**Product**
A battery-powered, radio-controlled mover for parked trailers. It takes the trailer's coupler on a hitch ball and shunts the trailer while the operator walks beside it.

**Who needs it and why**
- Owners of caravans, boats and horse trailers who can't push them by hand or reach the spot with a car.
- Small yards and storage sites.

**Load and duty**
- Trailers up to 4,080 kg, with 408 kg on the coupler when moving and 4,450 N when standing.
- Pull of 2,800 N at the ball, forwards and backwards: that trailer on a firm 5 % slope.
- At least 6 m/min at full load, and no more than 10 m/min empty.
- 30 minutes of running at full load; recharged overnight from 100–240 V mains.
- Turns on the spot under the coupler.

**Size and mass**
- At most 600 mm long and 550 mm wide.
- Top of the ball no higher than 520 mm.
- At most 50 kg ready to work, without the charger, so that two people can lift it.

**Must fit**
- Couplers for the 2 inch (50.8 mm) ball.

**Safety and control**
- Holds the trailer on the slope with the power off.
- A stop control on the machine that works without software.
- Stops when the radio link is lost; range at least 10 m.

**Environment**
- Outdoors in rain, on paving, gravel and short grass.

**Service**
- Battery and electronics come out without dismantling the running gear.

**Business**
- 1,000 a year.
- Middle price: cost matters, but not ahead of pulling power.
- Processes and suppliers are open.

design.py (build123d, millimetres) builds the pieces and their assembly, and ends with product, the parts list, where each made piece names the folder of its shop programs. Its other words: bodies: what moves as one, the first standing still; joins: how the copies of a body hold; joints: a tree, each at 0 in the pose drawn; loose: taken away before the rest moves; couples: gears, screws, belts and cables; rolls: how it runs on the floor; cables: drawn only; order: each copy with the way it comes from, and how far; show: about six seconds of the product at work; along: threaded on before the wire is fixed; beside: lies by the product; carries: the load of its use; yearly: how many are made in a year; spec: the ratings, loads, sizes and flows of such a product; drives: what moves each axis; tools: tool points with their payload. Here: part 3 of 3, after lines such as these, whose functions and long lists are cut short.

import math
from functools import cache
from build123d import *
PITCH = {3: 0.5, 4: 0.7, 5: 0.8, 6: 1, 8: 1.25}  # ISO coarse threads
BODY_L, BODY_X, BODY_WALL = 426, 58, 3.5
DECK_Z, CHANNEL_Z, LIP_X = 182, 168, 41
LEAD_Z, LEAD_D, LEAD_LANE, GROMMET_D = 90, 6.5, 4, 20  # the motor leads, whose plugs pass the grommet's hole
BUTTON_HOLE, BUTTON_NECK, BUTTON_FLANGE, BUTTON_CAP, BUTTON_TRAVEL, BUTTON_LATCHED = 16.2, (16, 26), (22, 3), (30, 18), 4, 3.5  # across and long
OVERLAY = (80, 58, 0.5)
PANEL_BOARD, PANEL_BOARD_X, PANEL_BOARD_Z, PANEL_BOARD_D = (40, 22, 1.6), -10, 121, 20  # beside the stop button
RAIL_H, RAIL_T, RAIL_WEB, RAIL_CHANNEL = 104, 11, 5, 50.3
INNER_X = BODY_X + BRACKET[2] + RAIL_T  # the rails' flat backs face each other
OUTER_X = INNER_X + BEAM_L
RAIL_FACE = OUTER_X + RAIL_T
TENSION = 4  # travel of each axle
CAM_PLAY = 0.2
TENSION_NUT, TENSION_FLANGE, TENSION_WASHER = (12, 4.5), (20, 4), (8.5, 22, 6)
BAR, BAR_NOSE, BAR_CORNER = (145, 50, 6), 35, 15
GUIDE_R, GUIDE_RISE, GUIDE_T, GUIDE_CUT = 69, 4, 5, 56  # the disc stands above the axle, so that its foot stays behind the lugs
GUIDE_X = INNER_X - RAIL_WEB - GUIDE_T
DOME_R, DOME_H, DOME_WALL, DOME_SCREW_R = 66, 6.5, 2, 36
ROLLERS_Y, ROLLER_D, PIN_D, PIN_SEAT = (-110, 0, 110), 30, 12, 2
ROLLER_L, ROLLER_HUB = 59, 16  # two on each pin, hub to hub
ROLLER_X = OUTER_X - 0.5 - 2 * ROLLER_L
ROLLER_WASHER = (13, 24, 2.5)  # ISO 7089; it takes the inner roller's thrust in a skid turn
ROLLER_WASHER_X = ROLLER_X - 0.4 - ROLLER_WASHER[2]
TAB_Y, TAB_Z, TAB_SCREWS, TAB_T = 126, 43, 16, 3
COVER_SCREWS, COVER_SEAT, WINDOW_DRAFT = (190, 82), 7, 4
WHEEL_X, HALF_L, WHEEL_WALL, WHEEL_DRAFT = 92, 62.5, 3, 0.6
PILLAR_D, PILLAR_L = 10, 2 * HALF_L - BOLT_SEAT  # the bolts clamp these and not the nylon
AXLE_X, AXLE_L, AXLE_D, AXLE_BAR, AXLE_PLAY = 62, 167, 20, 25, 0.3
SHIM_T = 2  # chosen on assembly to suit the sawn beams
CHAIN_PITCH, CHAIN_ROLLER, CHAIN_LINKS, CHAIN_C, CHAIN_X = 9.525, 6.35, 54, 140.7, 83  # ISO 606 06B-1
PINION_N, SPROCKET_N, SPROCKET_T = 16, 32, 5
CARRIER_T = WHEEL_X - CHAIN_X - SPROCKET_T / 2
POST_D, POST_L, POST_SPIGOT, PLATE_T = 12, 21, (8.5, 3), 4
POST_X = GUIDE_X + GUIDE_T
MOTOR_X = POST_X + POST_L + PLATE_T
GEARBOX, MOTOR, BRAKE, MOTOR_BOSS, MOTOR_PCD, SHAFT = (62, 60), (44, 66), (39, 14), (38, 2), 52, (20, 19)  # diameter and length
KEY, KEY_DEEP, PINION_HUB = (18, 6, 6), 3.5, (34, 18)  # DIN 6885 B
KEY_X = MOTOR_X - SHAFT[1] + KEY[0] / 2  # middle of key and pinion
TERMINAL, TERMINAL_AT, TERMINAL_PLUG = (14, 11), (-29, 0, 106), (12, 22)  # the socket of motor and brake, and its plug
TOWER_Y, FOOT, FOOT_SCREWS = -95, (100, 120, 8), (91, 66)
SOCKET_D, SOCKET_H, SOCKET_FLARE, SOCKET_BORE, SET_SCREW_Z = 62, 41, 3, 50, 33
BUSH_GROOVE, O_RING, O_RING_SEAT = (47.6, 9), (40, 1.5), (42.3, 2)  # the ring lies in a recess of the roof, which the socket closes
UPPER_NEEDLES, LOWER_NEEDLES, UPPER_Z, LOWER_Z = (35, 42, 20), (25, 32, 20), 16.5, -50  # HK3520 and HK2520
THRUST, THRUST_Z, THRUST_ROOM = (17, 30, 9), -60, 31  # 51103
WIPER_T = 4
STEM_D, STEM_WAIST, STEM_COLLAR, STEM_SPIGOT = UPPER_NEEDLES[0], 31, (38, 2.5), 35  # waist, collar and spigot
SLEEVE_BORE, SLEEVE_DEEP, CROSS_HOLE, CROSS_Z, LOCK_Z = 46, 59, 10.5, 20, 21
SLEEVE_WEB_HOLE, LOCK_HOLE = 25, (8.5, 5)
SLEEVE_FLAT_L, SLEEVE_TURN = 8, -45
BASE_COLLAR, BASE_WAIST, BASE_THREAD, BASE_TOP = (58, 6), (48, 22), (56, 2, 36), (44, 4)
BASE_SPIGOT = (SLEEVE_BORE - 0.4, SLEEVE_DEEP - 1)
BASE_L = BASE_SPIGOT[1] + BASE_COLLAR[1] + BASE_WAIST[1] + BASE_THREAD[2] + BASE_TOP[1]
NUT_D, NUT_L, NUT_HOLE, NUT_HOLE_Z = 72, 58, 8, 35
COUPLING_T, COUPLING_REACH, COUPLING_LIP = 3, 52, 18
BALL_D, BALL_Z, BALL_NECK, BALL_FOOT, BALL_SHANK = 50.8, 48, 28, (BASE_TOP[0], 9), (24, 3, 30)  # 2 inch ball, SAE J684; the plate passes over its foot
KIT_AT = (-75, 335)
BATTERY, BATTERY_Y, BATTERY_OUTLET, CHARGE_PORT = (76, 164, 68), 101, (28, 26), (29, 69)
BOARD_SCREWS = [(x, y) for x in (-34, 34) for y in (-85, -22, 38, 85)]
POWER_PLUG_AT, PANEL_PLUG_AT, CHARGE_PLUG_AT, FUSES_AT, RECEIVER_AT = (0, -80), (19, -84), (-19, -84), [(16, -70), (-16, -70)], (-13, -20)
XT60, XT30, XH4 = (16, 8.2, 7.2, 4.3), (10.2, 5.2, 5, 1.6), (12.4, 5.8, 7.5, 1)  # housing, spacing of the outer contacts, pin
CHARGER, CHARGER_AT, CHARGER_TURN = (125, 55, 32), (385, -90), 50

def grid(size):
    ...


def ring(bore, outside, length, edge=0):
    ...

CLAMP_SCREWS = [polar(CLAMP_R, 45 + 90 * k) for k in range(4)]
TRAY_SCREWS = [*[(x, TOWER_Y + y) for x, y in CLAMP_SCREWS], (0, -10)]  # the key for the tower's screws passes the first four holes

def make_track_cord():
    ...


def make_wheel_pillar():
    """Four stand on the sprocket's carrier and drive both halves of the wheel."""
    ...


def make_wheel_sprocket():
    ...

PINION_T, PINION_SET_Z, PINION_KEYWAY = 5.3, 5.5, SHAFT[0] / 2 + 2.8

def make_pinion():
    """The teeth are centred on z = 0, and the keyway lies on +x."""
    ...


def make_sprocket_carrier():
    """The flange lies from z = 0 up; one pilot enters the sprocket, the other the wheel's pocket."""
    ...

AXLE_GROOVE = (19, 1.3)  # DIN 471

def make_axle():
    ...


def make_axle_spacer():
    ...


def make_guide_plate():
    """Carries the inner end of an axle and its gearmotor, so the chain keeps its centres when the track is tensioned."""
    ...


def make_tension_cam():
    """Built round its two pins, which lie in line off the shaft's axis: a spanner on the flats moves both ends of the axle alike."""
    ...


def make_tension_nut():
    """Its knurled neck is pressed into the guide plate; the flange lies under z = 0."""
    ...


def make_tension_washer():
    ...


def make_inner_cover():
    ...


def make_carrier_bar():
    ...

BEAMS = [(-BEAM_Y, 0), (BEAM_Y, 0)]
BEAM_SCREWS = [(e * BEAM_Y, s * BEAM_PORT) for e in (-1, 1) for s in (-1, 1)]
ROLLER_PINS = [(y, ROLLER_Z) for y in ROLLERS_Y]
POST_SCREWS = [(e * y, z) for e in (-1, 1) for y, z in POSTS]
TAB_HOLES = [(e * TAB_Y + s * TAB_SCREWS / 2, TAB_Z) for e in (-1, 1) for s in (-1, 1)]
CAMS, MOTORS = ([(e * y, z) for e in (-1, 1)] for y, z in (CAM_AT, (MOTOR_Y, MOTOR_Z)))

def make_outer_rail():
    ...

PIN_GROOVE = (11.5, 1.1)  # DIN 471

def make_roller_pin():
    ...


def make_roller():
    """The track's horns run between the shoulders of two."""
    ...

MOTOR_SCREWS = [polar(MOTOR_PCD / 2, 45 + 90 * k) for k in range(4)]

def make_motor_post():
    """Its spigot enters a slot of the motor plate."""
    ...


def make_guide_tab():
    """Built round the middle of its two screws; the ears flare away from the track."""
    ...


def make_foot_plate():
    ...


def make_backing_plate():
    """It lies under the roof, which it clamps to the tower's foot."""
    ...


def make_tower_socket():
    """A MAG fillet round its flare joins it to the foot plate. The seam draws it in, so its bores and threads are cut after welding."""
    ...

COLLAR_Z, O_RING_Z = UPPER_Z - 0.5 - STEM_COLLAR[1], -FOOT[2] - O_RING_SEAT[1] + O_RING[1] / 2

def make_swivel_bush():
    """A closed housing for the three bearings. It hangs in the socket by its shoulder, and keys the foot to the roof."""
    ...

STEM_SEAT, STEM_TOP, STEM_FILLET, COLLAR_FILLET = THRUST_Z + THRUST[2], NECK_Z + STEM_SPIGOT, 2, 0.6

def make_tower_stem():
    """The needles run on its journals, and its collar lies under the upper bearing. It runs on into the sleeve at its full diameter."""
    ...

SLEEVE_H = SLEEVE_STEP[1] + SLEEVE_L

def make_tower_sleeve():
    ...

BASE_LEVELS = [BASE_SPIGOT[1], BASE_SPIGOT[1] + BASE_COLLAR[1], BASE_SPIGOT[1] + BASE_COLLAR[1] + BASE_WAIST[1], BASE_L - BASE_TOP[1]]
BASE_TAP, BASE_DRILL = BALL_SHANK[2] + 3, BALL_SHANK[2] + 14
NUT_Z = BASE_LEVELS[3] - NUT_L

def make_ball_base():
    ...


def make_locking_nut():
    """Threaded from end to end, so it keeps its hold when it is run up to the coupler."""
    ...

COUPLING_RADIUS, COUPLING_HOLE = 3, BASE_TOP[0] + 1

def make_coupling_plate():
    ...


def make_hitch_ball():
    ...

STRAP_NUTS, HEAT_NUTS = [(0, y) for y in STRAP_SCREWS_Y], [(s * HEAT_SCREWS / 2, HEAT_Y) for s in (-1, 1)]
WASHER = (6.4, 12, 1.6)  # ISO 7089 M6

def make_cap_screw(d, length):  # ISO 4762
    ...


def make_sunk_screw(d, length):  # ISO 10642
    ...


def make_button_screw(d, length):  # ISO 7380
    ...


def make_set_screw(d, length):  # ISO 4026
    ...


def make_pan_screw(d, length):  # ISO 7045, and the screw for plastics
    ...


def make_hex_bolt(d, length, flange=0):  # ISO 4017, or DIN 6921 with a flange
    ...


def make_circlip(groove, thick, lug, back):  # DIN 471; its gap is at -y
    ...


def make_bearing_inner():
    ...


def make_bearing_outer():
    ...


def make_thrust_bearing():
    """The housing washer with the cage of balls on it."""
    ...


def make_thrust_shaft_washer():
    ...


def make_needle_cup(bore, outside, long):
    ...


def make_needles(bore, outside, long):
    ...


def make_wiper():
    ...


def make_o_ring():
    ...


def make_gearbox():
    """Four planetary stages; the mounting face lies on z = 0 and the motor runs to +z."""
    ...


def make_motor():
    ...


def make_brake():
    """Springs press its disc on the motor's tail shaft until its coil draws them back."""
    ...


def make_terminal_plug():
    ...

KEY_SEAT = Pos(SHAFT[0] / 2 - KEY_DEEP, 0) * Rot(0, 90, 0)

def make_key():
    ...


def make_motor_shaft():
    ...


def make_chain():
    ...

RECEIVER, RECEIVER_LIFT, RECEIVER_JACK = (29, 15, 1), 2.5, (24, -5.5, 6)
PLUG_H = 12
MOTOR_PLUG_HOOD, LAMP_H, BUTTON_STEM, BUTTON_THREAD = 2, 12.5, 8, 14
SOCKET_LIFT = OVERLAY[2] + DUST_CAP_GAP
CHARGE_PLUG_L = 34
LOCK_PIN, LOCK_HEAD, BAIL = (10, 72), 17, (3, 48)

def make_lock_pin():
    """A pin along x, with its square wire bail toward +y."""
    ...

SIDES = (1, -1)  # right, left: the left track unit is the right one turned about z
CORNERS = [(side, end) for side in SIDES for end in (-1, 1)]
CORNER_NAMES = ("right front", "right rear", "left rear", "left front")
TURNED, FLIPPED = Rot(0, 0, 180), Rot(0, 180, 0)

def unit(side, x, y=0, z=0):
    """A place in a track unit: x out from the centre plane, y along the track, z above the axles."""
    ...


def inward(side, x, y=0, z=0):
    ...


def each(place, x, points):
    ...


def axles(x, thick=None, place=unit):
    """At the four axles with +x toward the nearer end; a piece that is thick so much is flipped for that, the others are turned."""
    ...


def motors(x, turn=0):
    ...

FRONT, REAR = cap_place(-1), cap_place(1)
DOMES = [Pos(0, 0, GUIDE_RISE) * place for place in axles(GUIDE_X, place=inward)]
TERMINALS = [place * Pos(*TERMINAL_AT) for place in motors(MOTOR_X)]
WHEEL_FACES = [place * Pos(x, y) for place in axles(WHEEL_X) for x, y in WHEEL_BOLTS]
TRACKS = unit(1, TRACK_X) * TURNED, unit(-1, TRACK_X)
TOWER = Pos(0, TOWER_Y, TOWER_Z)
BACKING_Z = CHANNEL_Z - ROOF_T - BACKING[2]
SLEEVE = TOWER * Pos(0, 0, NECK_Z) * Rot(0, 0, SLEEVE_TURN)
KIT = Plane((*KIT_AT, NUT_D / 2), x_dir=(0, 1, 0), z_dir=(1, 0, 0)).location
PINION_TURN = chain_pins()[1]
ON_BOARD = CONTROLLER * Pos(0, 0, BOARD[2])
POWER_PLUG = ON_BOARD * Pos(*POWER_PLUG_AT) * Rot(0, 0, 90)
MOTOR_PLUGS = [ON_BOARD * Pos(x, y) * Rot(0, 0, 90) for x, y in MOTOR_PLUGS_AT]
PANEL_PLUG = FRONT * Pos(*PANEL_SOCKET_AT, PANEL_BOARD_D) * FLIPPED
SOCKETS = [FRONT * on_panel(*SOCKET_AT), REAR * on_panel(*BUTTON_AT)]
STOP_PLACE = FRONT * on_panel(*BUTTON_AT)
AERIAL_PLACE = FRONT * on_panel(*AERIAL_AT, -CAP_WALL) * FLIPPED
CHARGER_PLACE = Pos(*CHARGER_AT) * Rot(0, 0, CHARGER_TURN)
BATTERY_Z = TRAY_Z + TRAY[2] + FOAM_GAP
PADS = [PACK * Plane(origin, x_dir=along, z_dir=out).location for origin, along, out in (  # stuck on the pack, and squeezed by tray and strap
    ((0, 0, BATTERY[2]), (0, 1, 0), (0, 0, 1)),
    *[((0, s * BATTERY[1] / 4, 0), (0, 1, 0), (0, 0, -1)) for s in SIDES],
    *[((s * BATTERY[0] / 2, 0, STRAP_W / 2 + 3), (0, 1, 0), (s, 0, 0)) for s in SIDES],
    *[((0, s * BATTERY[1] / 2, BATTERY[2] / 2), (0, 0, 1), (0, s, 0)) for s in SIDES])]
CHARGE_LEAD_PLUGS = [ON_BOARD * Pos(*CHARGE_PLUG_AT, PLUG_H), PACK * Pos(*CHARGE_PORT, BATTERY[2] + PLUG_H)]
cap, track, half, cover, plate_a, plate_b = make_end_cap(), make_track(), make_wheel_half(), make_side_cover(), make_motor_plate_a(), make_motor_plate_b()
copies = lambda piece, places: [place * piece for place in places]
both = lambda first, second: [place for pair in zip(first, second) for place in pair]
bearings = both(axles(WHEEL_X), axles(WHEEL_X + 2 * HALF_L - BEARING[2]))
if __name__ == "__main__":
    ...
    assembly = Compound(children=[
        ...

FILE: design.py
        *copies(make_sunk_screw(6, 20), each(inward, INNER_X - RAIL_WEB, BEAM_SCREWS)),  # Inner beam screw
        *copies(make_sunk_screw(6, 20), each(unit, OUTER_X + RAIL_WEB, BEAM_SCREWS)),  # Outer beam screw
        *copies(make_roller_pin(), each(unit, INNER_X - PIN_SEAT, ROLLER_PINS)),  # Roller pin
        *copies(make_sunk_screw(6, 20), each(inward, INNER_X - RAIL_T, ROLLER_PINS)),  # Pin screw
        *copies(make_circlip(PIN_GROOVE[0], 1, 3.3, 1.8), [place * TURNED for place in each(unit, ROLLER_WASHER_X - 1, ROLLER_PINS)]),  # Roller circlip
        *copies(ring(*ROLLER_WASHER), each(unit, ROLLER_WASHER_X, ROLLER_PINS)),  # Roller washer
        *copies(make_roller(), both(each(unit, ROLLER_X, ROLLER_PINS), each(inward, ROLLER_X + 2 * ROLLER_L, ROLLER_PINS))),  # Roller
        *copies(make_outer_rail(), [unit(side, OUTER_X) for side in SIDES]),  # Outer rail
        *copies(make_hex_bolt(6, 20, 14.2), each(unit, RAIL_FACE, ROLLER_PINS)),  # Roller bolt
        *copies(make_guide_plate(), axles(GUIDE_X, GUIDE_T)),  # Guide plate
        *copies(make_tension_cam(), each(unit, POST_X + CAM_PLAY, [(y, z + TENSION / 2) for y, z in CAMS])),  # Tension cam
        *copies(make_tension_nut(), each(unit, GUIDE_X, BEAMS)),  # Tension nut
        *copies(make_inner_cover(), DOMES),  # Inner cover
        *copies(make_button_screw(4, 6), [place * Pos(s * DOME_SCREW_R, 0, DOME_WALL) for place in DOMES for s in SIDES]),  # Inner cover screw
        *copies(make_axle(), axles(AXLE_X)),  # Axle
        *copies(make_circlip(AXLE_GROOVE[0], 1.2, 4, 2.6), [place * Rot(0, 0, -90) for place in both(axles(GUIDE_X - 1.2), axles(RAIL_FACE + AXLE_PLAY))]),  # Axle circlip
        *copies(make_axle_spacer(), axles(GUIDE_X + GUIDE_T)),  # Axle spacer
        *copies(ring(AXLE_D + 0.1, 28, SHIM_T), axles(WHEEL_X + 2 * HALF_L)),  # Axle shim
        *copies(make_bearing_inner(), bearings),  # Bearing inner
        *copies(make_bearing_outer(), bearings),  # Bearing outer
        *copies(half, both(axles(WHEEL_X), axles(WHEEL_X + 2 * HALF_L, place=inward))),  # Wheel half
        *copies(make_sprocket_carrier(), axles(WHEEL_X - CARRIER_T)),  # Sprocket carrier
        *copies(make_wheel_sprocket(), axles(CHAIN_X - SPROCKET_T / 2)),  # Wheel sprocket
        *copies(make_wheel_pillar(), WHEEL_FACES),  # Wheel pillar
        *copies(make_cap_screw(6, 25), [place * FLIPPED * Pos(0, 0, CARRIER_T + SPROCKET_T) for place in WHEEL_FACES]),  # Sprocket screw
        *copies(ring(*WASHER), [place * Pos(0, 0, PILLAR_L) for place in WHEEL_FACES]),  # Wheel washer
        *copies(make_button_screw(6, 16), [place * Pos(0, 0, PILLAR_L + WASHER[2]) for place in WHEEL_FACES]),  # Wheel bolt
        *copies(make_chain(), axles(CHAIN_X, 0)),  # Chain
        *copies(make_motor_post(), each(unit, POST_X, POST_SCREWS)),  # Motor post
        *copies(plate_a, each(unit, MOTOR_X - PLATE_T, MOTORS[1:])),  # Motor plate A
        *copies(plate_b, each(unit, MOTOR_X - PLATE_T, MOTORS[:1])),  # Motor plate B
        *copies(make_hex_bolt(6, 30, 14.2), each(unit, MOTOR_X, POST_SCREWS)),  # Motor plate bolt
        *copies(make_gearbox(), motors(MOTOR_X)),  # Gearbox
        *copies(make_motor(), motors(MOTOR_X)),  # Motor
        *copies(make_brake(), motors(MOTOR_X)),  # Brake
        *copies(make_terminal_plug(), TERMINALS),  # Terminal plug
        *copies(make_motor_shaft(), motors(MOTOR_X, PINION_TURN)),  # Motor shaft
        *copies(make_sunk_screw(5, 12), [place * Pos(x, y) * FLIPPED for place in motors(MOTOR_X - PLATE_T) for x, y in MOTOR_SCREWS]),  # Motor screw
        *copies(make_key(), [place * KEY_SEAT for place in motors(KEY_X, PINION_TURN)]),  # Key
        *copies(make_pinion(), motors(CHAIN_X, PINION_TURN)),  # Pinion
        *copies(make_set_screw(4, 5), [place * Pos(SHAFT[0] / 2 - KEY_DEEP + KEY[2] + 5, 0, PINION_SET_Z) * Rot(0, 90, 0) for place in motors(CHAIN_X, PINION_TURN)]),  # Pinion screw
        *copies(track, TRACKS),  # Track
        *copies(make_track_cord(), TRACKS),  # Track cord
        *copies(make_carrier_bar(), axles(OUTER_X + RAIL_WEB, BAR[2])),  # Carrier bar
        *copies(make_tension_washer(), each(unit, RAIL_FACE, BEAMS)),  # Tension washer
        *copies(make_hex_bolt(8, 170), each(unit, RAIL_FACE + TENSION_WASHER[2], BEAMS)),  # Tension bolt
        *copies(make_guide_tab(), each(unit, RAIL_FACE, [(-TAB_Y, TAB_Z), (TAB_Y, TAB_Z)])),  # Guide tab
        *copies(make_cap_screw(4, 10), each(unit, RAIL_FACE + TAB_T, TAB_HOLES)),  # Tab screw
        *copies(cover, [unit(side, RAIL_FACE) for side in SIDES]),  # Side cover
        *copies(make_button_screw(4, 16), each(unit, RAIL_FACE + COVER_SEAT, grid(COVER_SCREWS))),  # Cover screw
        Pos(0, TOWER_Y, CHANNEL_Z) * make_foot_plate(),  # Foot plate-1
        *copies(make_pan_screw(4, 12), [Pos(x, TOWER_Y + y, DECK_Z) for x, y in grid(FOOT_SCREWS)]),  # Foot screw
        TOWER * make_tower_socket(),  # Tower socket-1
        Pos(0, TOWER_Y, BACKING_Z) * make_backing_plate(),  # Backing plate-1
        *copies(make_cap_screw(6, 20), [Pos(x, TOWER_Y + y, BACKING_Z) * FLIPPED for x, y in CLAMP_SCREWS]),  # Clamp screw
        TOWER * make_swivel_bush(),  # Swivel bush-1
        TOWER * Pos(0, 0, O_RING_Z) * make_o_ring(),  # Bush seal-1
        TOWER * Pos(0, 0, THRUST_Z) * make_thrust_bearing(),  # Thrust bearing-1
        TOWER * Pos(0, 0, STEM_SEAT) * FLIPPED * make_thrust_shaft_washer(),  # Thrust shaft washer-1
        TOWER * Pos(0, 0, LOWER_Z) * make_needle_cup(*LOWER_NEEDLES),  # Lower bearing cup-1
        TOWER * Pos(0, 0, LOWER_Z) * make_needles(*LOWER_NEEDLES),  # Lower bearing needles-1
        TOWER * Rot(0, 0, SLEEVE_TURN) * make_tower_stem(),  # Tower stem-1
        TOWER * Pos(0, 0, UPPER_Z) * make_needle_cup(*UPPER_NEEDLES),  # Upper bearing cup-1
        TOWER * Pos(0, 0, UPPER_Z) * make_needles(*UPPER_NEEDLES),  # Upper bearing needles-1
        TOWER * Pos(0, 0, SOCKET_H - WIPER_T) * make_wiper(),  # Stem seal-1
        *copies(make_set_screw(8, 6), [TOWER * Rot(0, 0, 90 * k) * Pos(BUSH_GROOVE[0] / 2 + 6, 0, SET_SCREW_Z) * Rot(0, 90, 0) for k in range(4)]),  # Socket screw
        SLEEVE * make_tower_sleeve(),  # Tower sleeve-1
        SLEEVE * Pos(0, LOCK_HOLE[1] - STEM_D / 2 - 16, LOCK_Z) * Rot(90, 0, 0) * make_set_screw(8, 16),  # Sleeve screw-1
        KIT * make_ball_base(),  # Ball base-1
        KIT * Pos(0, 0, NUT_Z) * make_locking_nut(),  # Locking nut-1
        KIT * Pos(0, 0, BASE_LEVELS[3]) * make_coupling_plate(),  # Coupling plate-1
        KIT * Pos(0, 0, BASE_L) * make_hitch_ball(),  # Hitch ball-1
        Pos(KIT_AT[0] + 60, KIT_AT[1] + 70, LOCK_HEAD / 2) * Rot(-8, 0, 0) * make_lock_pin(),  # Lock pin-1
    ])

# ---------------------------------------------------------------- product

def made(material, finish, **more):
    return {"material": material, "finish": finish, **more}


def bought(name, material, finish, grams, **more):
    return {"bought": name, "material": material, "finish": finish, "grams": grams, **more}


def thread(male, d, start, end, pitch=None):
    ends = [list(p) if isinstance(p, tuple) else [0, 0, p] for p in (start, end)]
    return {"male": male, "d": d, "pitch": pitch or PITCH[d], "from": ends[0], "to": ends[1]}


def flange_bolt(length, grams):
    return bought(f"hex flange bolt M6 x {length}, class 8.8, zinc plated, DIN 6921", "steel, class 8.8", "zinc steel", grams, threads=[thread(True, 6, 18 - length, -length)])


def named(piece, *numbers):
    """The copies of a piece: the first n if one number is given, or from the first number to the second."""
    first, last = (1, *numbers)[-2:]
    return [f"{piece}-{k}" for k in range(first, last + 1)]

def share(piece, count, k):
    """The copies that belong to corner or side k, which counts from 0."""
    return named(piece, count * k + 1, count * (k + 1))


def at(place, x=0, y=0, z=0):
    return [round(v, 3) for v in (place * Pos(x, y, z)).position]


def way(place, x=0, y=0, z=1):
    return [round(a - b, 4) for a, b in zip((place * Pos(x, y, z)).position, place.position)]


def put(copies, direction, travel):
    return {"put": [copies] if isinstance(copies, str) else copies, "from": list(direction), "travel": travel}


def group(name, first, *steps):
    return {"group": name, "steps": [{"put": [first] if isinstance(first, str) else first}, *steps]}


def lead(d, finish, start, *points, end, on="frame"):
    """A cable from a point on a body to points on the frame, with the way that it leaves the first and enters the last."""
    ways = [Vector(start), *[(Vector(q) - Vector(o)).normalized() + (Vector(o) - Vector(p)).normalized() for p, o, q in zip(points, points[1:], points[2:])], Vector(end)]
    return {"d": d, "finish": finish, "through": [["frame" if k else on, [round(v, 2) for v in p], [round(v, 3) for v in ways[k].normalized()]] for k, p in enumerate(points)]}


GEARMOTOR = ("planetary gear motor 62 mm with spring-applied brake, brushed, 24 V 7.5 A, 15 A peak, 300:1, 48 rpm idle, 25 N m rated at 37 rpm, 50 N m peak, "
             "keyed shaft on two bearings for 2.1 kN radial, brake 0.2 N m and 24 V 4 W, sealed four-pole socket, suppressed by two chokes and 4.7 nF from each brush to the can")
THRUST_BEARING, BUTTON = "single-direction thrust ball bearing 51103, 17 x 30 x 9, greased", "emergency stop button for a 16 mm hole, red 30 mm mushroom head, latching, turned to release, two contacts forced open, IP65, 30 V DC 1 A, with nut"
UPPER_BEARING, LOWER_BEARING = "drawn cup needle bearing HK3520, 35 x 42 x 20", "drawn cup needle bearing HK2520, 25 x 32 x 20"
CHARGE_SOCKET, MAINS_CHARGER = "sealed DC barrel socket 5.5 x 2.5 with M12 neck and nut, IP67, 30 V 5 A", "lithium-ion charger 100-240 V AC to 29.4 V 2 A, fused, double-insulated, with C8 mains inlet, lead and barrel plug"
DUST_CAP = "sealing cap with tether and gasket ring for an M12 barrel socket"
ANODISED, ZINC, BLACK = "silver anodised aluminium", "zinc steel", "black plastic"
PROFILE, PLATE, STRONG_PLATE, BAR_STEEL = "aluminium 6063-T6", "mild steel S235", "structural steel S355", "steel C45"

MADE = {
    "Body": made(PROFILE, ANODISED),
    "End cap": made("ASA", BLACK),
    "Front cap": made("ASA", BLACK),
    "Cap gasket": made("foam", "black foam"),
    "Panel seal": made("foam", "black foam"),
    "Front overlay": made("PET", "#c9cdd1 plastic"),
    "Rear overlay": made("PET", "#c9cdd1 plastic"),
    "Panel board": made("FR4", "green"),
    "Controller board": made("FR4", "green"),
    "Electronics tray": made("aluminium 5052-H32", "aluminium"),
    "Battery strap": made("aluminium 5052-H32", "aluminium"),
    "Battery pad": made("foam", "black foam"),
    "Slot bar": made(PLATE, ZINC),
    "Frame bracket": made("aluminium 5052-H32", "aluminium"),
    "Inner rail": made(PROFILE, ANODISED),
    "Outer rail": made(PROFILE, ANODISED),
    "Cross beam": made(PROFILE, "aluminium"),
    "Roller pin": made(BAR_STEEL, ZINC),
    "Roller": made("acetal (POM)", "white plastic"),
    "Guide plate": made(STRONG_PLATE, ZINC),
    "Tension nut": made("alloy steel 42CrMo4", ZINC),
    "Tension washer": made(BAR_STEEL, ZINC),
    "Inner cover": made("ASA", BLACK),
    "Axle": made(BAR_STEEL, "blackened steel"),
    "Axle spacer": made("aluminium 6061-T6", "aluminium"),
    "Wheel half": made("PA6-GF30", "#e6e2d3 plastic"),
    "Sprocket carrier": made("aluminium 6061-T6", "aluminium"),
    "Wheel sprocket": made(BAR_STEEL, "blackened steel"),
    "Pinion": made(BAR_STEEL, "blackened steel"),
    "Motor post": made(BAR_STEEL, ZINC),
    "Motor plate A": made(STRONG_PLATE, ZINC),
    "Motor plate B": made(STRONG_PLATE, ZINC),
    "Track": made("rubber NR", "#2b2b2d rubber"),
    "Carrier bar": made(STRONG_PLATE, ZINC),
    "Guide tab": made(STRONG_PLATE, ZINC),
    "Side cover": made("ASA", BLACK),
    "Foot plate": made(STRONG_PLATE, ZINC),
    "Tower socket": made(STRONG_PLATE, ZINC),
    "Swivel bush": made(BAR_STEEL, ZINC),
    "Tower stem": made("case-hardening steel 16MnCr5", ZINC),
    "Tower sleeve": made("alloy steel 42CrMo4", ZINC),
    "Ball base": made(BAR_STEEL, ZINC, threads=[thread(True, BASE_THREAD[0], *BASE_LEVELS[2:], BASE_THREAD[1]), thread(False, BALL_SHANK[0], BASE_L, BASE_L - BASE_TAP, BALL_SHANK[1])]),
    "Locking nut": made(BAR_STEEL, ZINC, threads=[thread(False, BASE_THREAD[0], NUT_L, 0, BASE_THREAD[1])]),
    "Coupling plate": made(PLATE, ZINC),
    "Hitch ball": made(BAR_STEEL, "chrome", threads=[thread(True, BALL_SHANK[0], -2 * BALL_SHANK[1], -BALL_SHANK[2], BALL_SHANK[1])]),
    "Tension cam": made(BAR_STEEL, ZINC),
    "Wheel pillar": made("aluminium 6061-T6", "aluminium"),
    "Backing plate": made(STRONG_PLATE, ZINC),
    "Chock label": made("PET", "yellow plastic"),
    "Heat block": made("aluminium 6061-T6", "aluminium"),
}

# The screws of track frames, motors and tower go in with medium thread locker, the tower's foot is bedded in sealant, and the wheels' bearings are 6004-2RS; none of this is listed
STANDARD = {
    "Upper cap screw": "ISO7380 M5x25", "Lower cap screw": "ISO7380 M5x35", "Panel screw": "TAPPING 2.9x8", "Board standoff": "STANDOFF M3x10", "Tray standoff": "STANDOFF M4x8",
    "Tray nut": "CLINCH M6", "Tray screw": "ISO7380 M6x12", "Heat block screw": "ISO10642 M3x6", "Board screw": "ISO7045 M3x6", "Strap screw": "ISO7380 M4x8", "Frame screw": "ISO10642 M8x30",
    "Inner beam screw": "ISO10642 M6x20", "Outer beam screw": "ISO10642 M6x20", "Pin screw": "ISO10642 M6x20", "Inner cover screw": "ISO7380 M4x6", "Bearing inner": "BEARING 6004",
    "Bearing outer": "BEARING 6004", "Sprocket screw": "ISO4762 M6x25", "Wheel washer": "ISO7089 M6", "Wheel bolt": "ISO7380 M6x16", "Motor screw": "ISO10642 M5x12", "Pinion screw": "ISO4026 M4x5",
    "Tab screw": "ISO4762 M4x10", "Cover screw": "ISO7380 M4x16", "Foot screw": "ISO7045 M4x12", "Clamp screw": "ISO4762 M6x20", "Socket screw": "ISO4026 M8x6", "Sleeve screw": "ISO4026 M8x16",
    "Roller washer": "ISO7089 M12",
}

UNITS = {
    "Gearbox": bought(GEARMOTOR, "steel", "blackened steel", 1030, threads=[thread(False, 5, (x, y, 0), (x, y, 10)) for x, y in MOTOR_SCREWS]),
    "Motor": bought(GEARMOTOR, "steel", ZINC, 360),
    "Brake": bought(GEARMOTOR, "steel", "blackened steel", 90),
    "Motor shaft": bought(GEARMOTOR, "steel", "ground steel", 80),
    "Terminal plug": bought("sealed four-pole plug, 20 A, moulded on the motor's lead", "PVC with brass contacts", BLACK, 6),
    "Key": bought("parallel key DIN6885 B 6 x 6 x 18, steel C45", "steel C45", "bright steel", 5),
    "Chain": bought(f"roller chain 06B-1, simplex, {CHAIN_LINKS} pitches", "steel", "blackened steel", 210),
    "Track cord": bought("calendered steel tyre cord, 1.2 mm ply, wound endless", "brass-plated steel cord in rubber", "brass", 420),
    "Tension bolt": bought("hex bolt M8 x 170, class 10.9, zinc flake, DIN 931", "steel, class 10.9", ZINC, 72, threads=[thread(True, 8, -142, -170)]),
    "Roller bolt": flange_bolt(20, 8.9),
    "Motor plate bolt": flange_bolt(30, 11.1),
    "Axle circlip": bought("shaft circlip DIN 471 20 x 1.2, groove 19 x 1.3", "spring steel", "blackened steel", 1.3, flexible=True),
    "Roller circlip": bought("shaft circlip DIN 471 12 x 1, groove 11.5 x 1.1", "spring steel", "blackened steel", 0.5, flexible=True),
    "Axle shim": bought("shim ring 20 x 28 x 2, steel, DIN 988", "steel", "bright steel", 4.7),
    "Cap screw seal": bought("self-centring bonded seal M5, 5.7 x 10 x 1, nitrile", "zinc-plated steel with nitrile rubber", ZINC, 0.3),
    "Tray screw seal": bought("self-centring bonded seal M6, 6.7 x 11 x 1, nitrile", "zinc-plated steel with nitrile rubber", ZINC, 0.35),
    "Body grommet": bought("slit push-in sealing grommet for two 6.5 mm cables, hole 20, wall 3.5", "rubber", "black rubber", 2.4),
    "Thrust bearing": bought(THRUST_BEARING, "bearing steel 100Cr6", "ground steel", 16.1),
    "Thrust shaft washer": bought(THRUST_BEARING, "bearing steel 100Cr6", "ground steel", 9.9),
    "Upper bearing cup": bought(UPPER_BEARING, "case-hardened sheet steel", "bright steel", 24.2),
    "Upper bearing needles": bought(UPPER_BEARING, "bearing steel 100Cr6 needles in a steel cage", "bright steel", 19.8),
    "Lower bearing cup": bought(LOWER_BEARING, "case-hardened sheet steel", "bright steel", 18.15),
    "Lower bearing needles": bought(LOWER_BEARING, "bearing steel 100Cr6 needles in a steel cage", "bright steel", 14.85),
    "Stem seal": bought("sealing ring G 35 x 42 x 4, nitrile", "rubber NBR", "black rubber", 3),
    "Bush seal": {"bought": f"ORING {O_RING[0]}x{O_RING[1]}", "finish": "black rubber"},
    "Lock pin": bought("wire lock pin 10 x 65 with square bail", "steel", ZINC, 64),
    "Battery": bought("lithium-ion battery pack 7S3P 21700, 25.9 V 15 Ah, 150 A peak, with protection board, thermistor and a fused charging port", "lithium-ion cells in shrink sleeve", "#2456a6 plastic", 1670),
    "Power socket": bought("XT60 board plug, 60 A, 180 A peak", "PA6 with gold-plated contacts", "yellow plastic", 4),
    "Power plug": bought("XT60 lead socket, 60 A, 180 A peak", "PA6 with gold-plated contacts", "yellow plastic", 4),
    "Motor socket": bought("XT30 (2+2) board socket, 15 A, 40 A peak", "PA6 with gold-plated contacts", "yellow plastic", 1.5),
    "Motor plug": bought("XT30 (2+2) lead plug, 15 A, 40 A peak", "PA6 with gold-plated contacts", "yellow plastic", 1.5),
    "Charge lead socket": bought("XT30 board socket, 15 A, 40 A peak", "PA6 with gold-plated contacts", "yellow plastic", 1),
    "Charge lead plug": bought("XT30 lead plug, 15 A, 40 A peak", "PA6 with gold-plated contacts", "yellow plastic", 1),
    "Signal socket": bought("JST XH header, 4 pins, 3 A", "PA6", "white plastic", 0.5),
    "Signal plug": bought("JST XH housing, 4 pins, 3 A", "PA6", "white plastic", 0.4),
    "Stop button": bought(BUTTON, "PA6", BLACK, 12, threads=[thread(True, BUTTON_NECK[0], 0, -BUTTON_THREAD, 1)]),
    "Stop button plunger": bought(BUTTON, "PA6", "red plastic", 7),
    "Stop button nut": bought(BUTTON, "PA6", BLACK, 0.4, threads=[thread(False, BUTTON_NECK[0], 0, -3, 1)]),
    "Status lamp": bought("LED 3 mm green, 2 V 10 mA, on a 7 mm spacer", "epoxy", "green plastic", 0.3),
    "Charge socket": bought(CHARGE_SOCKET, "PA6 with brass contacts", BLACK, 5, threads=[thread(True, 12, 0, -14, 1)]),
    "Socket nut": bought(CHARGE_SOCKET, "brass", "nickel", 2, threads=[thread(False, 12, 0, -3, 1)]),
    "Dust cap": bought(DUST_CAP, "rubber", "black rubber", 0.6),
    "Shut dust cap": bought(DUST_CAP, "rubber", "black rubber", 0.6),
    "Heat pad": bought("self-adhesive insulating thermal gap pad 56 x 40 x 2.5, 3 W/mK", "silicone", "grey rubber", 16),
    "Receiver": bought("2.4 GHz radio module nRF24L01+ with U.FL jack, 3.3 V 15 mA", "FR4", BLACK, 2),
    "Aerial": bought("self-adhesive 2.4 GHz aerial 24 x 12 with coaxial lead and U.FL plug", "polyimide and copper", BLACK, 0.6),
    "Handset": bought("2.4 GHz handset with five hold-to-run keys and its own cells, nRF24L01+", "ABS", BLACK, 90),
    "Wheel chock": bought("solid rubber wheel chock 200 x 100 x 100, for 2 t a wheel", "rubber", "black rubber", 1600),
    "Charge plug": bought("DC barrel plug 5.5 x 2.5, moulded on the charger's lead", "PVC with brass contacts", BLACK, 6),
    "Charger": bought(MAINS_CHARGER, "PC-ABS", BLACK, 240),
}

X_UP, X_DOWN, Y_UP, Y_DOWN, Z_UP, Z_DOWN = (1, 0, 0), (-1, 0, 0), (0, 1, 0), (0, -1, 0), (0, 0, 1), (0, 0, -1)
SIDE_NAMES = ("right", "left")
WHEELS, PINIONS = ([f"{corner} {what}" for corner in CORNER_NAMES] for what in ("wheel", "motor"))
ROLLERS = [f"{side} roller {k + 1}" for side in SIDE_NAMES for k in range(len(ROLLERS_Y))]
MOTOR_PLATES = ["Motor plate B-1", "Motor plate A-1", "Motor plate B-2", "Motor plate A-2"]


def hinge(name, place):
    return {"name": name, "type": "hinge", "on": "frame", "moves": name, "at": at(place), "axis": list(X_UP)}


def wheel_steps(k):
    """The inner half of an end wheel is built on its axle, with its sprocket and guide plate, and slid into the inner rail."""
    (side, end), n = CORNERS[k], k + 1
    out, back = (side, 0, 0), (-side, 0, 0)
    return [group(WHEELS[k], f"Axle-{n}",
                  put(f"Wheel half-{2 * n - 1}", back, 170), put([f"Bearing inner-{2 * n - 1}", f"Bearing outer-{2 * n - 1}"], back, 60),
                  put(f"Sprocket carrier-{n}", back, 50), put(f"Wheel sprocket-{n}", back, 50), put(share("Wheel pillar", 4, k), out, 150), put(share("Sprocket screw", 4, k), back, 45),
                  put(f"Axle spacer-{n}", back, 50), group(f"guide {n}", f"Guide plate-{n}", put(f"Tension nut-{n}", back, 15)), put(f"@guide {n}", back, 30), put(f"Axle circlip-{2 * n - 1}", back, 20),
                  put(f"Inner cover-{n}", back, 20), put(share("Inner cover screw", 2, k), back, 20)),
            put("@" + WHEELS[k], (0, side * end, 0), 215), put(f"Tension cam-{n}", out, 170)]


def outer_wheel_steps(k):
    """The outer half goes on inside the track, and shuts its horns in."""
    out, n = (CORNERS[k][0], 0, 0), 2 * k + 2
    return [group(f"outer half {k + 1}", f"Wheel half-{n}", put([f"Bearing inner-{n}", f"Bearing outer-{n}"], out, 20)), put(f"@outer half {k + 1}", out, 90),
            put(share("Wheel washer", 4, k), out, 25), put(share("Wheel bolt", 4, k), out, 35)]


def motor_steps(k):
    """The chain is set once, by the slots of the motor plate, while the frame is still open."""
    side, n = CORNERS[k][0], k + 1
    out, back, radial = (side, 0, 0), (-side, 0, 0), way(motors(KEY_X, PINION_TURN)[k], 1, 0, 0)
    return [group(PINIONS[k], [f"Gearbox-{n}", f"Motor-{n}", f"Brake-{n}", f"Motor shaft-{n}"],
                  put(f"Key-{n}", back, 25), put(MOTOR_PLATES[k], back, 40), put(share("Motor screw", 4, k), back, 30), put(f"Pinion-{n}", back, 30), put(f"Pinion screw-{n}", radial, 20)),
            put(share("Motor post", 3, k), out, 170), put("@" + PINIONS[k], out, 170), put(share("Motor plate bolt", 3, k), out, 175),
            {"put": [f"Chain-{n}"], "in_place": "wound"},  # it is laid round both sprockets and closed with a connecting link
            put(f"Terminal plug-{n}", back, 12)]


def side_steps(k):
    """The frame is slid on along the T-slots with its screws loose. The motor leads are passed in, plug first, before their slit grommet is pushed home through the rail."""
    side, n, name = SIDES[k], k + 1, SIDE_NAMES[k] + " frame"
    out, back, rollers = (side, 0, 0), (-side, 0, 0), share("Roller", 6, k)
    return [group(name, f"Inner rail-{n}",
                  put(share("Cross beam", 2, k), out, 20), put(share("Inner beam screw", 4, k), back, 30), put(share("Roller pin", 3, k), out, 20), put(share("Pin screw", 3, k), back, 30),
                  put(share("Frame bracket", 2, k), back, 20), put(share("Slot bar", 2, k), back, 20), put(share("Frame screw", 8, k), out, 170)),
            put("@" + name, Y_UP, 360), put(f"Body grommet-{n}", out, 30),
            *wheel_steps(2 * k), *wheel_steps(2 * k + 1), *motor_steps(2 * k), *motor_steps(2 * k + 1),
            put(share("Roller circlip", 3, k), out, 150), put(share("Roller washer", 3, k), out, 150), put(rollers[::2], out, 150),
            group(f"track {n}", f"Track cord-{n}", {"put": [f"Track-{n}"], "in_place": "poured"}),  # the rubber is pressed and vulcanised round the wound cord
            put(f"@track {n}", out, 170), *outer_wheel_steps(2 * k), *outer_wheel_steps(2 * k + 1), put(rollers[1::2], out, 90),
            put(f"Outer rail-{n}", out, 30), put(share("Outer beam screw", 4, k), out, 30), put(share("Roller bolt", 3, k), out, 30),
            put(share("Axle shim", 2, k), out, 20), put(share("Carrier bar", 2, k), out, 20),
            put([f"Axle circlip-{4 * k + j}" for j in (2, 4)], out, 20), put(share("Tension washer", 2, k), out, 20), put(share("Tension bolt", 2, k), out, 180), put(share("Guide tab", 2, k), out, 20),
            put(share("Tab screw", 4, k), out, 20), put(f"Side cover-{n}", out, 30), put(share("Cover screw", 4, k), out, 30)]


def cap_steps(k, *more):
    end, n = (FRONT, REAR)[k], k + 1
    out, square = way(end), way(SOCKETS[k])
    return [group(f"cap {n}", ("Front cap-1", "End cap-1")[k], put(("Front overlay-1", "Rear overlay-1")[k], square, 25), put(("Dust cap-1", "Shut dust cap-1")[k], square, 25), put(f"Charge socket-{n}", square, 35),
                  put(f"Socket nut-{n}", [-v for v in square], 30), *more),
            put(f"Cap gasket-{n}", out, 20), put(f"@cap {n}", out, 40), put(share("Cap screw seal", 2, k) + share("Cap screw seal", 2, k + 2), out, 30),
            put(share("Upper cap screw", 2, k) + share("Lower cap screw", 2, k), out, 45)]


def motor_lead(k):
    """From the motor's socket along the middle of the track frame and through the grommet; its loop over the battery lets it be plugged in at the rear mouth of the body."""
    side, end = CORNERS[k]
    y = side * end
    lane, hood = LEAD_LANE * y, at(MOTOR_PLUGS[2 * (side < 0) + (y > 0)], MOTOR_PLUG_HOOD, 0, PLUG_H + 12)
    loop = ((40, lane - 1, LEAD_Z + 8), (33, lane + 1, LEAD_Z + 21), (36, lane + 10, 134 - lane), (45, 50, 150 - lane), (25, 66, 149 - lane), (6, 54, 139 - lane), (21, lane - 3, 133 - lane),
            (31, hood[1] + 12, 128 - lane))
    return lead(LEAD_D, "black rubber", (-side, 0, 0), at(TERMINALS[k], z=-TERMINAL_PLUG[1]), (side * 148, 14 * y, LEAD_Z), (side * 112, lane, LEAD_Z), (side * 80, lane, LEAD_Z),
                (side * BODY_X, lane, LEAD_Z), *[(side * across, along, z) for across, along, z in loop], (hood[0], hood[1], 108), hood, end=Z_DOWN)


def battery_leads():
    face, z = BATTERY_Y - BATTERY[1] / 2 - 3, BATTERY_Z + BATTERY_OUTLET[1]
    leads = []
    for pole, colour in ((1, "red rubber"), (-1, "black rubber")):
        cup, x = at(POWER_PLUG, pole * XT60[2] / 2, 0, PLUG_H + 12), 3.6 * pole
        leads.append(lead(4.6, colour, Y_DOWN, (BATTERY_OUTLET[0] + x, face, z), (16 + x, -8, z + 4), (x, -35, 95), (x, -125, 98), (0, cup[1] + 20, 106 - 2.6 * pole), cup, end=Z_DOWN))
        front, rear = (at(socket, pole * 3, 0, SOCKET_LIFT - 18.5) for socket in SOCKETS)
        (x, y, top), other = (at(plug, s * pole * XT30[2] / 2, 0, 12) for plug, s in zip(CHARGE_LEAD_PLUGS, (1, -1)))
        leads.append(lead(1.8, colour, Z_UP, (x, y, top), (x - 2, y + 14, 106), (front[0], -160, 124), (front[0], -178, 140), front, end=way(SOCKETS[0])))
        leads.append(lead(1.8, colour, Z_UP, other, (other[0] - 4, other[1] - 16, other[2] + 11), (other[0] - 18, other[1] - 50, other[2] + 4), (-6 + 2.5 * pole, other[1] - 20, other[2] - 4),
                          (-10 + 2.5 * pole, other[1] + 20, other[2] - 12), (rear[0], rear[1] - 18, rear[2] - 1), rear, end=way(SOCKETS[1])))
    return leads


PLUG_TIP = at(SOCKETS[0], 0, 0, SOCKET_LIFT + 2 + CHARGE_PLUG_L)
SIGNAL_ENDS = at(ON_BOARD * Pos(*PANEL_PLUG_AT), 0, 0, PLUG_H + 12), at(PANEL_PLUG, 0, 0, PLUG_H + 12)
UNPLUG, SHUNT = 18, 390
BALL_HEIGHT = SLEEVE_H + BASE_L - BASE_SPIGOT[1] + BALL_Z  # of its centre over the sleeve's foot, with the kit in place
TRAY_INSERTS = named("Board standoff", len(BOARD_SCREWS)) + named("Tray standoff", len(STRAP_NUTS))
BOARD_SOCKETS = ["Power socket-1", "Signal socket-1", "Charge lead socket-1", "Receiver-1", *named("Motor socket", 4)]
PLATE_LIFT = round(BASE_TOP[1] - COUPLING_T + BALL_Z - math.sqrt(BALL_D**2 - COUPLING_HOLE**2) / 2, 1)  # until it meets the ball

product = {
    "name": "Tracked trailer mover",
    "yearly": 1000,
    "pieces": {
        **{name: {"folder": name.lower().replace(" ", "_"), **piece} for name, piece in MADE.items()},
        **{name: {"bought": size} if "BEARING" in size else {"bought": size, "finish": ZINC} for name, size in STANDARD.items()},
        **UNITS,
    },
    "bodies": {
        "frame": ["Body-1"],
        **{name: [*share("Wheel half", 2, k), *share("Bearing outer", 2, k), f"Sprocket carrier-{k + 1}", f"Wheel sprocket-{k + 1}",
                  *[copy for piece in ("Wheel pillar", "Sprocket screw", "Wheel washer", "Wheel bolt") for copy in share(piece, 4, k)]] for k, name in enumerate(WHEELS)},
        **{name: [f"{piece}-{k + 1}" for piece in ("Motor shaft", "Key", "Pinion", "Pinion screw")] for k, name in enumerate(PINIONS)},
        **{name: share("Roller", 2, k) for k, name in enumerate(ROLLERS)},
        "tower": ["Tower stem-1", "Tower sleeve-1", "Sleeve screw-1", "Thrust shaft washer-1", "Upper bearing needles-1", "Lower bearing needles-1"],
        "button": ["Stop button plunger-1"],
        "plug": ["Charge plug-1"],
        "ball": ["Ball base-1", "Hitch ball-1"],
    },
    "joins": [
        ["Tower socket-1", "Foot plate-1", "weld"], *[[copy, "Swivel bush-1", "press"] for copy in ("Upper bearing cup-1", "Lower bearing cup-1", "Stem seal-1")],
        ["Track-1", "Track cord-1", "overmould"], ["Track-2", "Track cord-2", "overmould"],
        ["Front overlay-1", "Front cap-1", "glue"], ["Rear overlay-1", "End cap-1", "glue"], ["Chock label-1", "Body-1", "glue"],
        *[[copy, "Battery-1", "glue"] for copy in named("Battery pad", len(PADS))],
        ["Cap gasket-1", "Body-1", "glue"], ["Cap gasket-2", "Body-1", "glue"], ["Panel seal-1", "Front cap-1", "glue"], ["Aerial-1", "Front cap-1", "glue"], ["Heat pad-1", "Heat block-1", "glue"],
        *[[f"Tension nut-{k + 1}", f"Guide plate-{k + 1}", "press"] for k in range(4)],
        *[[copy, "Electronics tray-1", "press"] for copy in TRAY_INSERTS + named("Tray nut", len(TRAY_SCREWS))],
        *[[copy, "Controller board-1", "solder"] for copy in BOARD_SOCKETS],
        *[[copy, "Panel board-1", "solder"] for copy in ("Status lamp-1", "Signal socket-2")],
        *[[f"{kind} plug-{k + 1}", f"{kind} socket-{k + 1}", "press"] for kind, count in (("Power", 1), ("Motor", 4), ("Signal", 2), ("Charge lead", 1)) for k in range(count)],
        ["Charge lead plug-2", "Battery-1", "press"], *[[f"Terminal plug-{k + 1}", f"Motor-{k + 1}", "press"] for k in range(4)],
        *[[f"Bearing outer-{k + 1}", f"Wheel half-{k + 1}", "press"] for k in range(8)],
        *[[f"Bearing inner-{k + 1}", f"Axle-{k // 2 + 1}", "press"] for k in range(0, 8, 2)],
    ],
    "joints": [
        *[hinge(name, place) for name, place in zip(WHEELS, axles(WHEEL_X + HALF_L))],
        *[hinge(name, place) for name, place in zip(PINIONS, motors(MOTOR_X))],
        *[hinge(name, place) for name, place in zip(ROLLERS, each(unit, ROLLER_X + ROLLER_L, ROLLER_PINS))],
        {"name": "swivel", "type": "hinge", "on": "frame", "moves": "tower", "at": at(TOWER, z=STEM_SEAT), "axis": list(Z_UP)},
        {"name": "button", "type": "slide", "on": "frame", "moves": "button", "at": at(STOP_PLACE, z=OVERLAY[2] + BUTTON_FLANGE[1]), "axis": way(STOP_PLACE, z=-1), "range": [0, BUTTON_TRAVEL]},
        {"name": "plug", "type": "slide", "on": "frame", "moves": "plug", "at": at(SOCKETS[0]), "axis": way(SOCKETS[0]), "range": [0, UNPLUG], "loose": True},
        {"name": "locking nut", "type": "screw", "on": "frame", "moves": "ball", "at": at(KIT, z=BASE_LEVELS[3]), "axis": way(KIT, z=-1), "pitch": BASE_THREAD[1],
         "range": [0, 360 * PLATE_LIFT / BASE_THREAD[1]]},
    ],
    "couples": [
        *[{"follows": PINIONS[k], "drive": WHEELS[k], "between": [f"Pinion-{k + 1}", f"Wheel sprocket-{k + 1}"], "belt": f"Chain-{k + 1}"} for k in range(4)],
        {"follows": "right rear wheel", "drive": "right front wheel", "between": ["Wheel half-3", "Wheel half-1"], "belt": "Track-1"},
        {"follows": "left rear wheel", "drive": "left front wheel", "between": ["Wheel half-5", "Wheel half-7"], "belt": "Track-2"},
        *[{"follows": name, "drive": WHEELS[3 * (k // 3)], "between": [f"Roller-{2 * k + 1}", f"Wheel half-{6 * (k // 3) + 1}"], "belt": f"Track-{k // 3 + 1}"} for k, name in enumerate(ROLLERS)],
    ],
    "rolls": {"along": list(Y_DOWN), "wheels": [[name, f"Wheel half-{2 * k + 1}"] for k, name in enumerate(WHEELS)]},
    "drives": [{"joint": name, "by": [f"Gearbox-{k + 1}", f"Motor shaft-{k + 1}"], "rated": 48, "peak": 96, "speed": 144, "brake": True} for k, name in enumerate(WHEELS)],
    "tools": [{"on": "Tower sleeve-1", "at": at(SLEEVE, z=SLEEVE_H), "payload_kg": 408}],
    "carries": [{"on": ["Tower sleeve-1"], "newtons": 4000}],
    "beside": ["Charger-1", "Handset-1", *named("Wheel chock", 2), "Ball base-1", "Locking nut-1", "Coupling plate-1", "Hitch ball-1", "Lock pin-1"],
    # Supply rails
    #   25.9 V, 29.4 V when full, 30 A rated, 60 A peak: battery, 6 mm2 leads and an XT60 to the controller; there a 30 A fuse and a 40 A relay for each track
    #   25.9 V switched, 0.2 A: from the battery through a 0.5 A fuse and the latching stop button, for both relay coils, which stand 30 V, the precharge of the bridges and the regulators
    #   12 V, 10 mA: for the gate drivers
    #   5 V, 50 mA: for the processor, the current limits and the status lamp
    #   3.3 V, 15 mA: from 5 V, for the receiver, whose aerial is stuck in the plastic front cap
    #   29.4 V, 2 A: charger and 0.75 mm2 leads; from the front socket through a fuse and a diode on the controller, from the rear one to the battery's own port
    # Right front and right rear motor, 7.5 A rated and 15 A peak each: right H-bridge, which its own shunt and comparator hold to 30 A; the left ones likewise. The processor caps both bridges at 25.2 V
    # Each brake, 0.17 A: behind its track's relay, released by a transistor that chops its supply to 25.2 V; one cable of 2 x 1.5 and 2 x 0.5 mm2 with a plug at each end serves a motor and its brake
    # The brakes hold 0.2 x 300 x 2 = 120 N m at each wheel, 8 kN in all, whenever they have no current: at rest, out of radio reach, and with a fuse blown or the battery cut out
    # Stop button: two-core lead, panel board, four-core lead; its two contacts lie in series in the relays' coil circuit, so it cuts all motors and applies all brakes without the processor. There are no encoders
    # The processor's program is not part of this design
    "cables": [
        *[motor_lead(k) for k in range(4)],
        *battery_leads(),
        lead(3.5, "grey rubber", Z_UP, SIGNAL_ENDS[0], (24, -184, 104), (22, -160, 114), (2, -158, 118), (-5, -184, 115), SIGNAL_ENDS[1], end=Y_DOWN),
        lead(2.4, "black rubber", way(STOP_PLACE, z=-1), at(STOP_PLACE, z=OVERLAY[2] - BUTTON_NECK[1]), (20, -212, 113), (12, -211, 112), at(FRONT, 7, 113, PANEL_BOARD_D), end=Y_DOWN),
        lead(1.1, "black rubber", Z_UP, at(ON_BOARD * Pos(*RECEIVER_AT), *RECEIVER_JACK), (13, -137, 92), (28, -132, 125), (30, -175, 142), at(AERIAL_PLACE, z=2), end=way(AERIAL_PLACE, z=-1)),
        lead(3.5, "grey rubber", way(SOCKETS[0]), PLUG_TIP, (2, -312, 135), (46, -316, 85), (91, -306, 50), (184, -248, 2), (258, -228, 2), (304, -184, 2),
             at(CHARGER_PLACE, -CHARGER[0] / 2 - 14, 0, CHARGER[2] / 2), end=way(CHARGER_PLACE, 1, 0, 0), on="plug"),
    ],
    "order": [
        {"put": ["Body-1"]},
        *side_steps(0), *side_steps(1),
        put("Bush seal-1", Z_UP, 20),
        group("tower foot", "Foot plate-1", put("Tower socket-1", Z_UP, 20)), put("@tower foot", Y_DOWN, 200), put(named("Foot screw", 4), Z_UP, 20), put("Backing plate-1", Y_DOWN, 180),
        group("swivel", "Swivel bush-1", put(["Thrust bearing-1", "Thrust shaft washer-1"], Z_UP, 110), put(["Lower bearing cup-1", "Lower bearing needles-1"], Z_UP, 100), put("Tower stem-1", Z_UP, 100),
              put(["Upper bearing cup-1", "Upper bearing needles-1"], Z_UP, 80), put("Stem seal-1", Z_UP, 60)),
        put("@swivel", Z_UP, 110), *[put(f"Socket screw-{k + 1}", way(Rot(0, 0, 90 * k), 1, 0, 0), 15) for k in range(4)],
        {"put": named("Clamp screw", 4), "path": [[0, 0, -70], [0, -160, 0]]},  # in at the open front; their key goes up through the floor
        put("Tower sleeve-1", Z_UP, 40), put("Sleeve screw-1", way(SLEEVE, 0, -1, 0), 20), put("Chock label-1", Z_UP, 30),
        group("controller", "Controller board-1", put(BOARD_SOCKETS, Z_UP, 15)),
        group("tray", "Electronics tray-1", put(TRAY_INSERTS, Z_DOWN, 15), put(named("Tray nut", len(TRAY_SCREWS)), Z_UP, 15), put("Heat block-1", Z_UP, 20), put(named("Heat block screw", 2), Z_DOWN, 15),
              put("Heat pad-1", Z_UP, 20), put("@controller", Z_UP, 20), put(named("Board screw", len(BOARD_SCREWS)), Z_UP, 20),
              group("pack", "Battery-1", *[put(f"Battery pad-{k + 1}", way(pad), 10) for k, pad in enumerate(PADS)]), put("@pack", Z_UP, 25), put("Battery strap-1", Z_UP, 80), put(named("Strap screw", 2), Z_UP, 80),
              put(["Signal plug-1", *named("Motor plug", 4)], Z_UP, 15)),  # the motor leads reach the tray while it stands in the rear mouth
        put("@tray", Y_UP, 430), put(named("Tray screw seal", len(TRAY_SCREWS)), Z_DOWN, 15), put(named("Tray screw", len(TRAY_SCREWS)), Z_DOWN, 15),
        {"put": ["Power plug-1", "Charge lead plug-1"], "path": [[0, 0, 12], [0, -40, 0]]},  # at the open front, beside the fuses
        {"put": ["Charge lead plug-2"], "path": [[0, 0, 12], [0, 60, 0]]},
        group("panel", "Panel board-1", put("Status lamp-1", Y_DOWN, 10), put("Signal socket-2", Y_UP, 10)),
        *cap_steps(0, put(["Stop button-1", "Stop button plunger-1"], way(STOP_PLACE), 45), put("Stop button nut-1", way(STOP_PLACE, z=-1), 30), put("Aerial-1", Y_UP, 40), put("Panel seal-1", Y_UP, 40), put("@panel", Y_UP, 40), put(named("Panel screw", 2), Y_UP, 30), put("Signal plug-2", Y_UP, 15)),
        *cap_steps(1),
        put("Ball base-1", Z_UP, 50), put("Locking nut-1", X_UP, 110), put("Coupling plate-1", X_UP, 30), put("Hitch ball-1", X_UP, 40), put("Lock pin-1", Z_UP, 30),
        put("Handset-1", Z_UP, 30), put(named("Wheel chock", 2), Z_UP, 50), put("Charger-1", Z_UP, 50), put("Charge plug-1", way(SOCKETS[0]), 20),
    ],
    "show": [  # the stop button stays latched here only to show its travel; the real machine runs only once it is turned out again
        {"move": {"plug": UNPLUG}, "seconds": 0.5}, {"move": {"button": BUTTON_TRAVEL}, "seconds": 0.2}, {"move": {"button": BUTTON_LATCHED}, "seconds": 0.2},
        {"move": {"roll": SHUNT}, "seconds": 2.8, "steady": True},
        {"move": {"roll": 0, "swivel": -180}, "seconds": 2.8, "steady": True},
    ],
    "spec": {
        "size": [545, 480, None],
        "grams": 42000,  # without ball kit, chocks and charger
        "volts": 25.9, "watts": 760, "run_hours": 0.5,
        "loads": [
            {"on": "Tower sleeve-1", "newtons": 4450, "way": list(Z_DOWN)},
            *[{"on": "Tower sleeve-1", "newtons": 2800, "way": list(pull), "at": at(SLEEVE, z=BALL_HEIGHT)} for pull in (Y_UP, Y_DOWN)],  # the trailer on a 5 % grade, at the ball
            {"joint": WHEELS[0], "newton_metres": 96},
        ],
    },
}
